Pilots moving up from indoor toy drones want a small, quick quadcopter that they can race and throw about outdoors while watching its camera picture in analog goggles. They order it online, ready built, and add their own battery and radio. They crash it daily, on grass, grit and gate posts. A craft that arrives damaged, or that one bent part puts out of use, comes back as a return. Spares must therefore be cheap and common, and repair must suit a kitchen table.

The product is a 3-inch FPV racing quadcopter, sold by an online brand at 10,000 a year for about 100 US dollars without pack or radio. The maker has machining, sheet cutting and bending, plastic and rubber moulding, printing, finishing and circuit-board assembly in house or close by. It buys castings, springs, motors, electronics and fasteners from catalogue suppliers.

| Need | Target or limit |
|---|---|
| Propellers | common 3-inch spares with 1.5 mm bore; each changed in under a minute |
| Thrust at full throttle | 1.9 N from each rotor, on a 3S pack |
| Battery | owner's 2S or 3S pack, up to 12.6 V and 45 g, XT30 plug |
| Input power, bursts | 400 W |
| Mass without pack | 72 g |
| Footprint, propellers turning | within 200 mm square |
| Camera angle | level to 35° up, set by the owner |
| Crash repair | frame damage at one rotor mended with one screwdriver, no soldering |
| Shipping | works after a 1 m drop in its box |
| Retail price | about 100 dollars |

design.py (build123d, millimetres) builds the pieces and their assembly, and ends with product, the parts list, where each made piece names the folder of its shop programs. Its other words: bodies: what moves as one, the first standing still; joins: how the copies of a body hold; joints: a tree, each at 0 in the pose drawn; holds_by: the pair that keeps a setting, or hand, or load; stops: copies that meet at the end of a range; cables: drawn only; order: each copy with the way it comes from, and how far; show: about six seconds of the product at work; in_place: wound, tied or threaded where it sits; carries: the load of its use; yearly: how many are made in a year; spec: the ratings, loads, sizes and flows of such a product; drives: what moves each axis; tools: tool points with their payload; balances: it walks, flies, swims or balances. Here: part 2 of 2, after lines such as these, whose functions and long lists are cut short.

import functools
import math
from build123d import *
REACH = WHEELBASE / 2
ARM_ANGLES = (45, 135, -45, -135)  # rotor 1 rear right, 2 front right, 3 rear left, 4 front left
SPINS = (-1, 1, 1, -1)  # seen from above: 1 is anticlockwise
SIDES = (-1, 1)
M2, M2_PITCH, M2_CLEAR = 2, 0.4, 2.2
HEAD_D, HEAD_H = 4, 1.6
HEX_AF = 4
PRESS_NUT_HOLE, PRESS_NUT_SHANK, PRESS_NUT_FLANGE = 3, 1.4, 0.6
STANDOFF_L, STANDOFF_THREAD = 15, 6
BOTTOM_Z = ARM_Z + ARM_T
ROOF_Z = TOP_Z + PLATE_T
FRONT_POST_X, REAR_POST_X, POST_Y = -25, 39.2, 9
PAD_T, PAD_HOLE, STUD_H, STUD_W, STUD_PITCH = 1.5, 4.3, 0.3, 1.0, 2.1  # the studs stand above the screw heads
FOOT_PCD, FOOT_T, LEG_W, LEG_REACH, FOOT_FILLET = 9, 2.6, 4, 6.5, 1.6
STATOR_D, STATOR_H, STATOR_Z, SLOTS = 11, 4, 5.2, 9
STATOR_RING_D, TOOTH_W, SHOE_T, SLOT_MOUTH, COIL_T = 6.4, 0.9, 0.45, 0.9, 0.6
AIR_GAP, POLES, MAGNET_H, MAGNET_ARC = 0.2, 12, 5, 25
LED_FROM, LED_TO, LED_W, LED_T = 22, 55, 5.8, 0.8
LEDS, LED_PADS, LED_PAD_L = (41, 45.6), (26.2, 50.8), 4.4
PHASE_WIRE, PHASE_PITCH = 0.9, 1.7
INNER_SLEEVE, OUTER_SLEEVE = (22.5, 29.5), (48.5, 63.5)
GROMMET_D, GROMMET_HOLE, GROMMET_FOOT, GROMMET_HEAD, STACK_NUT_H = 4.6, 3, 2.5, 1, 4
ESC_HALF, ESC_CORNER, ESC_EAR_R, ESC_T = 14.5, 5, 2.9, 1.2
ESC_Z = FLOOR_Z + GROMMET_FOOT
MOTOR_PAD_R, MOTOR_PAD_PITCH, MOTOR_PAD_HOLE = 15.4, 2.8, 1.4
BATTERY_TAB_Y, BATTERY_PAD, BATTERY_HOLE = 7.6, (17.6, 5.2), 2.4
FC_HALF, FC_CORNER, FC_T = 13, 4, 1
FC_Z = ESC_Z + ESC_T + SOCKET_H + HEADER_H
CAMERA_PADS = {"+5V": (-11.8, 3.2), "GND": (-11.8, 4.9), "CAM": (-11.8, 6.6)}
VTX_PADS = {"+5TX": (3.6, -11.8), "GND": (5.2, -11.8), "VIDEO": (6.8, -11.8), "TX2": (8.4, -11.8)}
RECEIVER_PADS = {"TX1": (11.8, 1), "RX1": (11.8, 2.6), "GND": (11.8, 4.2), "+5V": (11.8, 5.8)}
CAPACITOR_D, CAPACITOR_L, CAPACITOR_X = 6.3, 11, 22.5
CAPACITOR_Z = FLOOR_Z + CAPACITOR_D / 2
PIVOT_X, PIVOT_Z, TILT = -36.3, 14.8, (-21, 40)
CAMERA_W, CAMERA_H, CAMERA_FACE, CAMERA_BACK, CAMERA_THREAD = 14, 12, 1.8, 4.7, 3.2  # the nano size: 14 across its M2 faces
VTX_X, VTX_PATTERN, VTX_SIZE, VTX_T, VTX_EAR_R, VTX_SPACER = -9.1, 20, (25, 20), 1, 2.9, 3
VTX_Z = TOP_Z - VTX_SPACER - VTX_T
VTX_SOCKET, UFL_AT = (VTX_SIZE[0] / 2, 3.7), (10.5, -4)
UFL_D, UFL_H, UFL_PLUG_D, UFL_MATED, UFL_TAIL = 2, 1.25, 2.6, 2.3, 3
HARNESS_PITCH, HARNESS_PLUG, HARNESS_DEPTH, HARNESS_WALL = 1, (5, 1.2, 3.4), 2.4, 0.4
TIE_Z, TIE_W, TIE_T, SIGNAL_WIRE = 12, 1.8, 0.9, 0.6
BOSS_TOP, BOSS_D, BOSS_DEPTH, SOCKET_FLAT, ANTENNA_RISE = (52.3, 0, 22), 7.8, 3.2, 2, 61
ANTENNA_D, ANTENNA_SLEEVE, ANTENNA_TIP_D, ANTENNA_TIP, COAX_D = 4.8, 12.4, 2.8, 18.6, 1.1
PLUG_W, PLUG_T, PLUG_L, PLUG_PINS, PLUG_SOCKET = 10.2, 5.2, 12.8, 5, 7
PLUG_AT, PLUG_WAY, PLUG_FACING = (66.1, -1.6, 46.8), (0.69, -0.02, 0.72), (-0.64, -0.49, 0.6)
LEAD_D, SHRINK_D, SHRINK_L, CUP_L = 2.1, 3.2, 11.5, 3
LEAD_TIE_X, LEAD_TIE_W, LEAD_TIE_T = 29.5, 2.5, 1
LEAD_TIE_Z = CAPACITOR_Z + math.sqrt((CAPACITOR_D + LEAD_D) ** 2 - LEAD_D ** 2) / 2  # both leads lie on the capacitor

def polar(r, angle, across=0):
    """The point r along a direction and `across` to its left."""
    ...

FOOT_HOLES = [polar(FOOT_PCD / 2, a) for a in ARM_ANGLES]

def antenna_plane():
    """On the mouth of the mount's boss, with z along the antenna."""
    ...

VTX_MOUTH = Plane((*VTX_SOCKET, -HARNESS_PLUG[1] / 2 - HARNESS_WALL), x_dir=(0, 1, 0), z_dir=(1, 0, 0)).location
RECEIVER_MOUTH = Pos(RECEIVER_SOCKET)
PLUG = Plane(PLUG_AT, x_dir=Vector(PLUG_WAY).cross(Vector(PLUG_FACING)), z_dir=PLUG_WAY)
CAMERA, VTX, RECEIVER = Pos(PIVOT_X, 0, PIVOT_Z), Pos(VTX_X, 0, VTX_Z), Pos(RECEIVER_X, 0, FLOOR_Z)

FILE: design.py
# ---------------------------------------------------------------- Wiring
COLOURS = {"black": "#1e1e20", "red": "#d0241e", "yellow": "#c9b23a", "green": "#2f7a3c", "white": "#d8d8d8", "blue": "#2c4a9a", "grey": "#8a8c90"}


def wire(d, colour, points, start=None, end=None, first="frame"):
    """A cable through points; it heads from each point's predecessor to its successor."""
    p = [Vector(q) for q in points]
    ways = [(p[min(k + 1, len(p) - 1)] - p[k]).normalized() + (p[k] - p[k - 1]).normalized() if 0 < k < len(p) - 1 else p[1] - p[0] if k == 0 else p[-1] - p[-2] for k in range(len(p))]
    ways[0], ways[-1] = Vector(start or ways[0]), Vector(end or ways[-1])
    return {"d": d, "finish": f"{COLOURS[colour]} plastic", "through": [[first if k == 0 else "frame", list(q), list(w.normalized())] for k, (q, w) in enumerate(zip(p, ways))]}


def phase_wires():
    """Three wires from each corner of the speed controller to its LED board, and three on to the motor's winding."""
    on_board, on_esc, wires = BOTTOM_Z + LED_T + PHASE_WIRE / 2, ESC_Z + ESC_T + PHASE_WIRE / 2, []
    for a in ARM_ANGLES:
        out = (*polar(1, a), 0)
        for k in (-1, 0, 1):
            at = lambda r, across, z: (*polar(r, a, k * across), z)
            wires.append(wire(PHASE_WIRE, "black", [at(MOTOR_PAD_R, MOTOR_PAD_PITCH, on_esc), at(17.2, 2.7, on_esc), at(18.7, 2.5, on_esc - 0.9), at(19.9, 2.2, (on_esc + on_board) / 2), at(21.5, 1.8, on_board + 0.4), at(INNER_SLEEVE[0] + 1, PHASE_PITCH, on_board), at(LED_PADS[0], PHASE_PITCH, on_board)], out, out))
            wires.append(wire(PHASE_WIRE, "black", [at(LED_PADS[1], PHASE_PITCH, on_board), at(LED_TO + 2, 1.5, on_board), at(OUTER_SLEEVE[1] - 0.3, 1, on_board), at(REACH - 4.1, 1, BOTTOM_Z + STATOR_Z - 2.5 * COIL_T - 0.3)],
                              out, (*polar(1, a), 1.3)))
    return wires


def battery_leads():
    """From the tab through the lead tie, then up through the middle of the gap between top plate and antenna mount."""
    (x, y), z, wires = BATTERY_PAD, ESC_Z + ESC_T + LEAD_D / 2, []
    for s, colour, way in ((1, "red", [(40.3, 2.1, 22.6), (44.4, 2.1, 28.6), (50, 1.7, 34.4)]), (-1, "black", [(40.3, -1.9, 22.8), (44.2, -2.4, 28.6), (51, -3.4, 33.4)])):
        tied = [(LEAD_TIE_X + along * LEAD_TIE_W / 2, s * LEAD_D / 2, LEAD_TIE_Z) for along in (-2, -1, 1, 2)]
        cup = lambda back: tuple(PLUG.from_local_coords((-s * PLUG_PINS / 2, 0, -back)))
        wires.append(wire(LEAD_D, colour, [(x, s * y, z), (23, s * 3.5, 13.4), *tied, (36.7, s * 1.3, 16.9), *way, cup(SHRINK_L + 1.5), cup(SHRINK_L), cup(CUP_L - 1)], (1, 0, 0.15), PLUG_WAY))
    return wires


def signal_wires():
    d, wires = SIGNAL_WIRE, []
    z = FC_Z + FC_T + d / 2
    for k, (colour, (x, y)) in enumerate(zip(("red", "black", "yellow"), CAMERA_PADS.values())):
        # A hanging loop gives the tilt its slack; from there the wires rise through the cable tie
        lane, tie_y = FRONT_POST_X + (1 - k) * (d + 0.05), POST_Y - (HEX_AF + d) / 2
        way = [(PIVOT_X + CAMERA_BACK + 2.5, (k - 1) * 1.25, PIVOT_Z), (lane - 0.6, (k - 1) * 1.25 - 0.4, 13), (lane, (k - 1) * 0.7 + 0.4, 9.8), (lane, 3.6, 8.6), (lane, tie_y - 0.6, 10), (lane, tie_y, TIE_Z - 0.2),
               (lane, tie_y, TIE_Z + 1), (lane + 0.4, tie_y - 0.1, 14.6 + 0.3 * k), (-22, tie_y - 1 + 0.4 * k, 15.9 + 0.7 * k), (-17, y + 0.7 * (2 - k), 15.6 + 0.3 * k), (x, y, z)]
        wires.append(wire(d, colour, way, (1, 0, 0), (1, 0, -0.1), "camera"))
    pole = lambda mouth, k: tuple((mouth * Pos((k - 1.5) * HARNESS_PITCH, 0, HARNESS_PLUG[2] - HARNESS_DEPTH)).position)
    for k, (colour, (x, y)) in enumerate(zip(("red", "black", "yellow", "green"), VTX_PADS.values())):
        # A service loop in the tail lets the roof lie beside the frame while it is plugged in
        r = 3.7 + k * HARNESS_PITCH
        way = [(x, y, z), (x + 1.6, -8 - 0.5 * k, 17.6 - 0.3 * k), (13, -1.5 - r, 19.4), *[(20 + dx, dy - 1.5, 19.6) for dx, dy in (polar(r, a) for a in (-90, -45, 0, 45, 90))], (12, r - 1.5, 18.6), pole(VTX * VTX_MOUTH, k)]
        wires.append(wire(d, colour, way, (0, 1, 0.6), (-1, 0, 0)))
    for k, (colour, (x, y)) in enumerate(zip(("white", "blue", "black", "red"), RECEIVER_PADS.values())):
        end = pole(RECEIVER * RECEIVER_MOUTH, k)
        way = [(x, y, z), (15.6, 3.1 + 1.1 * k, 15.6), (22, 4.8 + 0.8 * k, 15.7 + 0.3 * k), (30, 4.8 + 0.3 * k, 15 + 0.7 * k), (end[0] - 1 - 0.3 * k, 4, 14 + 0.6 * k), end]
        wires.append(wire(d, colour, way, (1, 0.3, 0.1), (0, 0, -1)))
    axis = antenna_plane().z_dir
    foot, plug = Vector(BOSS_TOP) - axis * BOSS_DEPTH, (VTX_X + UFL_AT[0] + UFL_TAIL, UFL_AT[1], VTX_Z - UFL_MATED + COAX_D / 2 + 0.1)
    wires.append(wire(COAX_D, "black", [plug, (10, -4.1, 16.4), (17, -5.4, 16.6), (24, -8.4, 16.2), (31, -7.6, 13), (37, -4.6, 11.2), (43.6, -2.4, 11.6), tuple(foot - axis * 4.5), tuple(foot)], (1, 0, 0), tuple(axis)))
    for s in SIDES:
        wires.append(wire(d, "grey", [(CAPACITOR_X, s * 1.25, CAPACITOR_Z), (21.3, s * 2.6, ESC_Z - 0.5), (BATTERY_PAD[0] + 1.2, s * BATTERY_PAD[1], ESC_Z - d / 2)], (-1, 0, 0), (-1, s, 0)))
    return wires


# ---------------------------------------------------------------- Product
def copies(name, *numbers):
    return [f"{name}-{n}" for n in numbers]


def put(names, way=(0, 0, 1), travel=20, **words):
    return {"put": [names] if isinstance(names, str) else names, "from": list(way), "travel": travel, **words}


def thread(start, end):
    return {"male": False, "d": M2, "pitch": M2_PITCH, "from": list(start), "to": list(end)}


def made(folder, material, finish, **words):
    return {"folder": folder, "material": material, "finish": finish, **words}


def bought(name, material, finish, grams, **words):
    return {"bought": name, "material": material, "finish": finish, "grams": grams, **words}


FOUR, EIGHT, BELOW = (1, 2, 3, 4), range(1, 9), (0, 0, -1)
PROPELLERS = ["Propeller CW-1", "Propeller CCW-1", "Propeller CCW-2", "Propeller CW-2"]
LAMINATE = ("phenolic laminate", "#38393b plastic")
ARM_METAL = ("aluminium 7075-T6", "#38393b anodised")
MOTOR_UNIT = "brushless outrunner motor 1104, 4300 rpm/V, 12.6 V 9 A, balanced, knurled 1.5 mm T-mount shaft"
CAMERA_UNIT, PLUG_UNIT = "FPV nano camera, 1/3 inch CMOS, 5 V 0.5 W", "XT30 battery plug, male, 30 A"
rings = lambda kind, n: copies(f"Bearing {kind} ring", 2 * n - 1, 2 * n)
stator = lambda n: [f"{name}-{n}" for name in ("Motor base", "Stator core", "Stator winding")] + rings("outer", n)
bell = lambda n: [f"{name}-{n}" for name in ("Motor shaft", "Bell cap", "Bell can", "Shim", "E-clip")] + rings("inner", n) + copies("Magnet", *range(POLES * (n - 1) + 1, POLES * n + 1))

product = {
    "name": "3-inch FPV quadcopter",
    "yearly": 10000,
    "pieces": {
        "Bottom plate": made("bottom_plate", *LAMINATE),
        "Clamp plate": made("clamp_plate", *LAMINATE),
        "Top plate": made("top_plate", *LAMINATE),
        "Arm": made("arm", *ARM_METAL),
        "Side plate": made("side_plate", *LAMINATE),
        "Battery pad": made("battery_pad", "rubber", "#353638 plastic"),
        "Antenna mount": made("antenna_mount", "TPU", "#2a2a2c plastic"),
        "Speed controller board": made("speed_controller", "FR4", "black plastic"),
        "Flight controller board": made("flight_controller", "FR4", "black plastic"),
        "LED board": made("led_board", "FR4", "black plastic"),
        **{f"Propeller {hand}": bought(f"three-blade propeller 3016 {hand}, balanced, 1.5 mm T-mount hub", "PC", "#66686c clear plastic", 1.18) for hand in ("CW", "CCW")},
        "Motor base": bought(MOTOR_UNIT, "aluminium 6061-T6", "#1f2022 anodised", 0.65, threads=[thread((*p, 0), (*p, FOOT_T)) for p in FOOT_HOLES]),
        "Stator core": bought(MOTOR_UNIT, "electrical steel M270-35A", "steel", 1.15),
        "Stator winding": bought(MOTOR_UNIT, "copper", "copper", 0.7),
        "Bell cap": bought(MOTOR_UNIT, "aluminium 6061-T6", "#3a3b3e anodised", 0.65),
        "Bell can": bought(MOTOR_UNIT, "mild steel S235", "#dcdee1 nickel", 1.3),
        "Magnet": bought(MOTOR_UNIT, "neodymium", "nickel", 0.085),
        "Motor shaft": bought(MOTOR_UNIT, "stainless steel 420", "stainless steel", 0.28),
        "Bearing outer ring": bought(MOTOR_UNIT, "bearing steel 100Cr6", "steel", 0.09),
        "Bearing inner ring": bought(MOTOR_UNIT, "bearing steel 100Cr6", "steel", 0.03),
        "Shim": bought(MOTOR_UNIT, "brass C260", "brass", 0.003),
        "E-clip": bought(MOTOR_UNIT, "spring steel", "blackened steel", 0.012, flexible=True),
        "Press nut": bought("knurled press nut M2 for carbon plate", "steel", "blackened steel", 0.09, threads=[thread((0, 0, -PRESS_NUT_SHANK), (0, 0, PRESS_NUT_FLANGE))]),
        "Standoff": bought("nylon hexagon standoff M2 x 15", "PA6", "black plastic", 0.2,
                           threads=[thread((0, 0, 0), (0, 0, STANDOFF_THREAD)), thread((0, 0, STANDOFF_L), (0, 0, STANDOFF_L - STANDOFF_THREAD))]),
        "Stack nut": bought("nylon long nut M2 x 4", "PA6", "black plastic", 0.04, threads=[thread((0, 0, 0), (0, 0, STACK_NUT_H))]),
        "Deck nut": bought("nylon nut M2", "PA6", "black plastic", 0.02, threads=[thread((0, 0, 0), (0, 0, HEAD_H))]),
        "Transmitter nut": {"bought": "ISO4032 M2", "finish": "blackened steel"},
        "Transmitter spacer": bought("nylon spacer 2.2 x 3.6 x 3", "PA6", "black plastic", 0.02),
        "Camera spacer": bought("nylon washer 2.2 x 4 x 1", "PA6", "black plastic", 0.01),
        **{name: {"bought": f"ISO7045 M2x{length}", "finish": "blackened steel"} for name, length in
           (("Arm screw", 6), ("Frame screw", 6), ("Motor screw", 5), ("Stack screw", 10), ("Deck screw", 12), ("Camera screw", 5), ("Transmitter screw", 8))},
        "Grommet": bought("damping grommet M2 for a 3 mm hole", "silicone", "black rubber", 0.05),
        "Deck grommet": bought("short damping grommet M2 for a 3 mm hole", "silicone", "black rubber", 0.04),
        "Deck header": bought("pin header 1 x 4, 1.27 mm pitch", "brass C260", "black plastic", 0.06),
        "Deck socket": bought("low-profile socket strip 1 x 4, 1.27 mm pitch, 1 A", "brass C260", "black plastic", 0.05),
        "Harness plug": bought("keyed wire-to-board plug, 4 poles, 1.0 mm pitch, 1 A", "PA6", "white plastic", 0.03),
        "Antenna plug": bought("U.FL plug, crimped on the antenna's lead", "brass C260", "gold", 0.03),
        "Capacitor": bought("electrolytic capacitor 220 uF 25 V low ESR, 6.3 x 11", "aluminium", "black plastic", 0.5),
        "Battery band": bought("rubber band 5 x 0.8", "rubber", "#3e3f41 plastic", 0.45),
        "Inner sleeve": bought("acetate cloth tape, 7 wide", "fabric", "#2b2b2d plastic", 0.03, flexible=True),
        "Outer sleeve": bought("acetate cloth tape, 15 wide", "fabric", "#2b2b2d plastic", 0.06, flexible=True),
        "Cable tie": bought("miniature cable tie, 1.8 wide", "PA6", "black plastic", 0.03, flexible=True),
        "Lead tie": bought("cable tie, 2.5 wide, 80 N", "PA6", "black plastic", 0.15, flexible=True),
        "Camera": bought(CAMERA_UNIT, "ABS", "black plastic", 1.9, threads=[thread((0, s * CAMERA_W / 2, 0), (0, s * (CAMERA_W / 2 - CAMERA_THREAD), 0)) for s in SIDES]),
        "Camera glass": bought(CAMERA_UNIT, "glass", "clear", 0.1),
        "Video transmitter": bought("5.8 GHz video transmitter 200 mW, 5 V 1.5 W", "FR4", "#3a3b3f plastic", 3.0),
        "Receiver": bought("2.4 GHz radio receiver with ceramic aerial, 5 V 0.3 W", "FR4", "#55565a plastic", 0.6),
        "Video antenna": bought("5.8 GHz copper-sleeve antenna with U.FL lead", "copper", "black plastic", 0.8),
        "Plug housing": bought(PLUG_UNIT, "PA6", "#f5dc3c plastic", 0.45),
        "Plug pin": bought(PLUG_UNIT, "brass C360", "gold", 0.3),
        "Lead sleeve": bought("heat-shrink sleeve 3.2 x 11.5", "rubber", "black rubber", 0.04),
    },
    "bodies": {
        "frame": ["Bottom plate-1"],
        **{f"rotor {n}": bell(n) + [PROPELLERS[n - 1]] for n in FOUR},
        "camera": ["Camera-1", "Camera glass-1", "Camera screw-1", "Camera screw-2"],
    },
    "joins": [
        *[[nut, "Bottom plate-1", "press"] for nut in copies("Press nut", *EIGHT)],
        *[join for n in FOUR for join in (
            [PROPELLERS[n - 1], f"Motor shaft-{n}", "press"],
            [f"LED board-{n}", f"Arm-{n}", "glue"],  # double-sided tape, which also insulates it from the arm
            [f"Inner sleeve-{n}", f"Arm-{n}", "glue"],
            [f"Outer sleeve-{n}", f"Arm-{n}", "glue"])],
        *[[f"Motor screw-{k}", f"Motor base-{(k + 3) // 4}", "glue"] for k in range(1, 17)],
        *[[f"Arm screw-{k}", f"Press nut-{k}", "glue"] for k in EIGHT],
        *[[f"Transmitter screw-{k}", f"Transmitter nut-{k}", "glue"] for k in FOUR],
        *[[f"Camera screw-{k}", "Camera-1", "glue"] for k in (1, 2)],  # a dry nylon patch on the thread, which can be set again; no liquid lock in the ABS case
        *[[f"{name}-{n}", board, "solder"] for name, board in (("Deck socket", "Speed controller board-1"), ("Deck header", "Flight controller board-1")) for n in (1, 2)],
        ["Harness plug-1", "Video transmitter-1", "press"], ["Antenna plug-1", "Video transmitter-1", "press"], ["Harness plug-2", "Receiver-1", "press"],  # gripped by their contacts
        *[["Antenna mount-1", post, "press"] for post in copies("Standoff", 3, 4)],
        *[[f"Lead sleeve-{n}", f"Plug pin-{n}", "press"] for n in (1, 2)],  # shrunk on with heat
        ["Video antenna-1", "Antenna mount-1", "press"],
        ["Battery pad-1", "Top plate-1", "glue"],
        ["Battery band-1", "Top plate-1", "tie"],  # a closed band, stretched over the plate
        ["Cable tie-1", "Standoff-2", "tie"],
        ["Lead tie-1", "Bottom plate-1", "tie"],
        ["Receiver-1", "Bottom plate-1", "glue"],
        ["Capacitor-1", "Bottom plate-1", "glue"],
    ],
    "joints": [
        *[{"name": f"rotor {n}", "type": "hinge", "on": "frame", "moves": f"rotor {n}", "at": [*polar(REACH, a), BOTTOM_Z + STATOR_Z], "axis": [0, 0, spin]} for n, a, spin in zip(FOUR, ARM_ANGLES, SPINS)],
        {"name": "camera tilt", "type": "hinge", "on": "frame", "moves": "camera", "at": [PIVOT_X, 0, PIVOT_Z], "axis": [0, 1, 0], "range": list(TILT), "holds_by": ["Camera screw-1", "Side plate-1"]},
    ],
    "stops": [{"joint": "camera tilt", "at": angle, "between": ["Camera-1", "Top plate-1"]} for angle in TILT],
    # 4300 rpm/V is 2.2 mN m/A: 5 A continuous, 7.4 A at the speed controller's limit, 33,000 rpm under its propeller on 3S
    "drives": [{"joint": f"rotor {n}", "by": [f"Stator core-{n}", f"Bell can-{n}"], "rated": 0.011, "peak": 0.016, "speed": 33000 * 6, "brake": False} for n in FOUR],
    # The pack is the payload; it is sold apart
    "tools": [{"on": "Battery pad-1", "at": [0, 0, ROOF_Z + PAD_T + STUD_H], "payload_kg": 0.045}],
    "balances": True,
    # Rails
    #   VBAT  2S or 3S pack, 6 to 12.6 V, held to 30 A by the speed controllers: XT30, two 18 AWG leads, battery tab of the lower deck, 220 uF across it; deck headers to the upper deck
    #   +3V3 of the lower deck, linear from VBAT, 50 mA: the four commutation processors
    #   +5TX  step-down converter on the upper deck, 1 A, holds 5 V from a pack of 6 V: video transmitter
    #   +5V   from +5TX and from USB, each through a diode, so USB never reaches the transmitter, VBAT or the drives: camera and receiver
    #   +3V3 of the upper deck, linear from +5V, 200 mA: processor, gyroscope and display chip
    # Loads and inputs
    #   Motors 1 to 4: a three-phase bridge of 15 A switches each, held to 7.4 A; three wires to the LED board, its copper, three wires to the winding; sensorless, braked by the bridge (24 kHz, 0.5 us dead time)
    #   Arm LEDs: lit from the phases on their boards, while the motors turn
    #   Camera: +5V, ground and video to the display chip.  Transmitter: +5TX, ground, video and UART 2 on a keyed plug; U.FL plug and coaxial lead to the antenna
    #   Receiver: +5V, ground and UART 1 on a keyed plug; the pilot's arming switch, or loss of the link, stops the drives
    #   The craft has no power switch and no fuse: the keyed plug isolates it, and the processor measures the pack to warn before it runs flat
    "cables": phase_wires() + battery_leads() + signal_wires(),
    "order": [
        put("Bottom plate-1"), put(copies("Press nut", *EIGHT)), put(copies("Arm", 1, 4), BELOW), put(copies("Arm", 2, 3), BELOW), put("Clamp plate-1", BELOW), put(copies("Arm screw", *EIGHT), BELOW),
        put(copies("Standoff", *FOUR)), put(copies("Frame screw", *FOUR), BELOW),
        *[put(stator(n) + bell(n)) for n in FOUR], put(copies("Motor screw", *range(1, 17)), BELOW), put(copies("LED board", *FOUR)),
        # Battery leads and capacitor are soldered to the lower deck before it is seated
        {"group": "lower deck", "steps": [put("Speed controller board-1"), put(copies("Deck socket", 1, 2)), put(copies("Grommet", *FOUR), BELOW, 6)]},
        put(copies("Stack screw", 1, 2) + copies("Deck screw", 1, 2), BELOW), put("@lower deck"), put(copies("Stack nut", 1, 2)), put("Capacitor-1"),
        {"group": "battery plug", "steps": [put(["Plug housing-1", "Plug pin-1", "Plug pin-2"]), put(copies("Lead sleeve", 1, 2), PLUG.z_dir * -1, 8)]}, put("@battery plug"),
        # All phase pads now lie open from above: the wires are soldered, and only then covered
        {"put": copies("Inner sleeve", *FOUR) + copies("Outer sleeve", *FOUR), "in_place": "wound"},
        put("Receiver-1"), {"put": ["Lead tie-1"], "in_place": "tied"},
        # The upper deck comes with its three harnesses soldered on, and plugs in
        {"group": "upper deck", "steps": [put("Flight controller board-1"), put(copies("Deck header", 1, 2), BELOW), put(copies("Deck grommet", 1, 2), BELOW, 6)]},
        put("@upper deck"), put(copies("Deck nut", 1, 2)), put("Harness plug-2"),
        {"group": "camera cage", "steps": [put(["Camera-1", "Camera glass-1"]), *[put(f"{name}-{n}", (0, s, 0)) for n, s in zip((1, 2), SIDES) for name in ("Camera spacer", "Side plate", "Camera screw")]]},
        put("@camera cage"), {"put": ["Cable tie-1"], "in_place": "tied"},
        put("Antenna mount-1"), put("Video antenna-1", antenna_plane().z_dir, 6),
        # The roof lies beside the frame while its two leads are plugged in
        {"group": "roof", "steps": [put("Top plate-1"), put("Battery pad-1"), {"put": ["Battery band-1"], "in_place": "wound"}, put(copies("Transmitter screw", *FOUR)),
                                    put(copies("Transmitter spacer", *FOUR), BELOW), put("Video transmitter-1", BELOW), put(copies("Transmitter nut", *FOUR), BELOW),
                                    put("Harness plug-1", (1, 0, 0), 6), put("Antenna plug-1", BELOW, 6)]},
        put("@roof"), put(copies("Frame screw", 5, 6, 7, 8)), put(PROPELLERS),
    ],
    "show": [
        {"move": {"camera tilt": 35}, "seconds": 1},
        {"move": {f"rotor {n}": 360 for n in FOUR}, "seconds": 1, "steady": True},
        {"light": True, "seconds": 0.1},
        {"move": {f"rotor {n}": 1440 for n in FOUR}, "seconds": 1.5, "steady": True},
        {"move": {f"rotor {n}": turn for n, turn in zip(FOUR, (2880, 2520, 2880, 2520))}, "seconds": 1.2, "steady": True},
        {"move": {f"rotor {n}": turn for n, turn in zip(FOUR, (4320, 3600, 3960, 3960))}, "seconds": 1.2, "steady": True},
    ],
    "carries": [{"on": ["Battery pad-1"], "newtons": 3}],  # a 45 g pack at full thrust
    "spec": {"grams": 72, "volts": 12.6, "watts": 400,
             "loads": [{"on": f"Motor base-{n}", "newtons": 1.9, "way": [0, 0, 1]} for n in FOUR]},
}
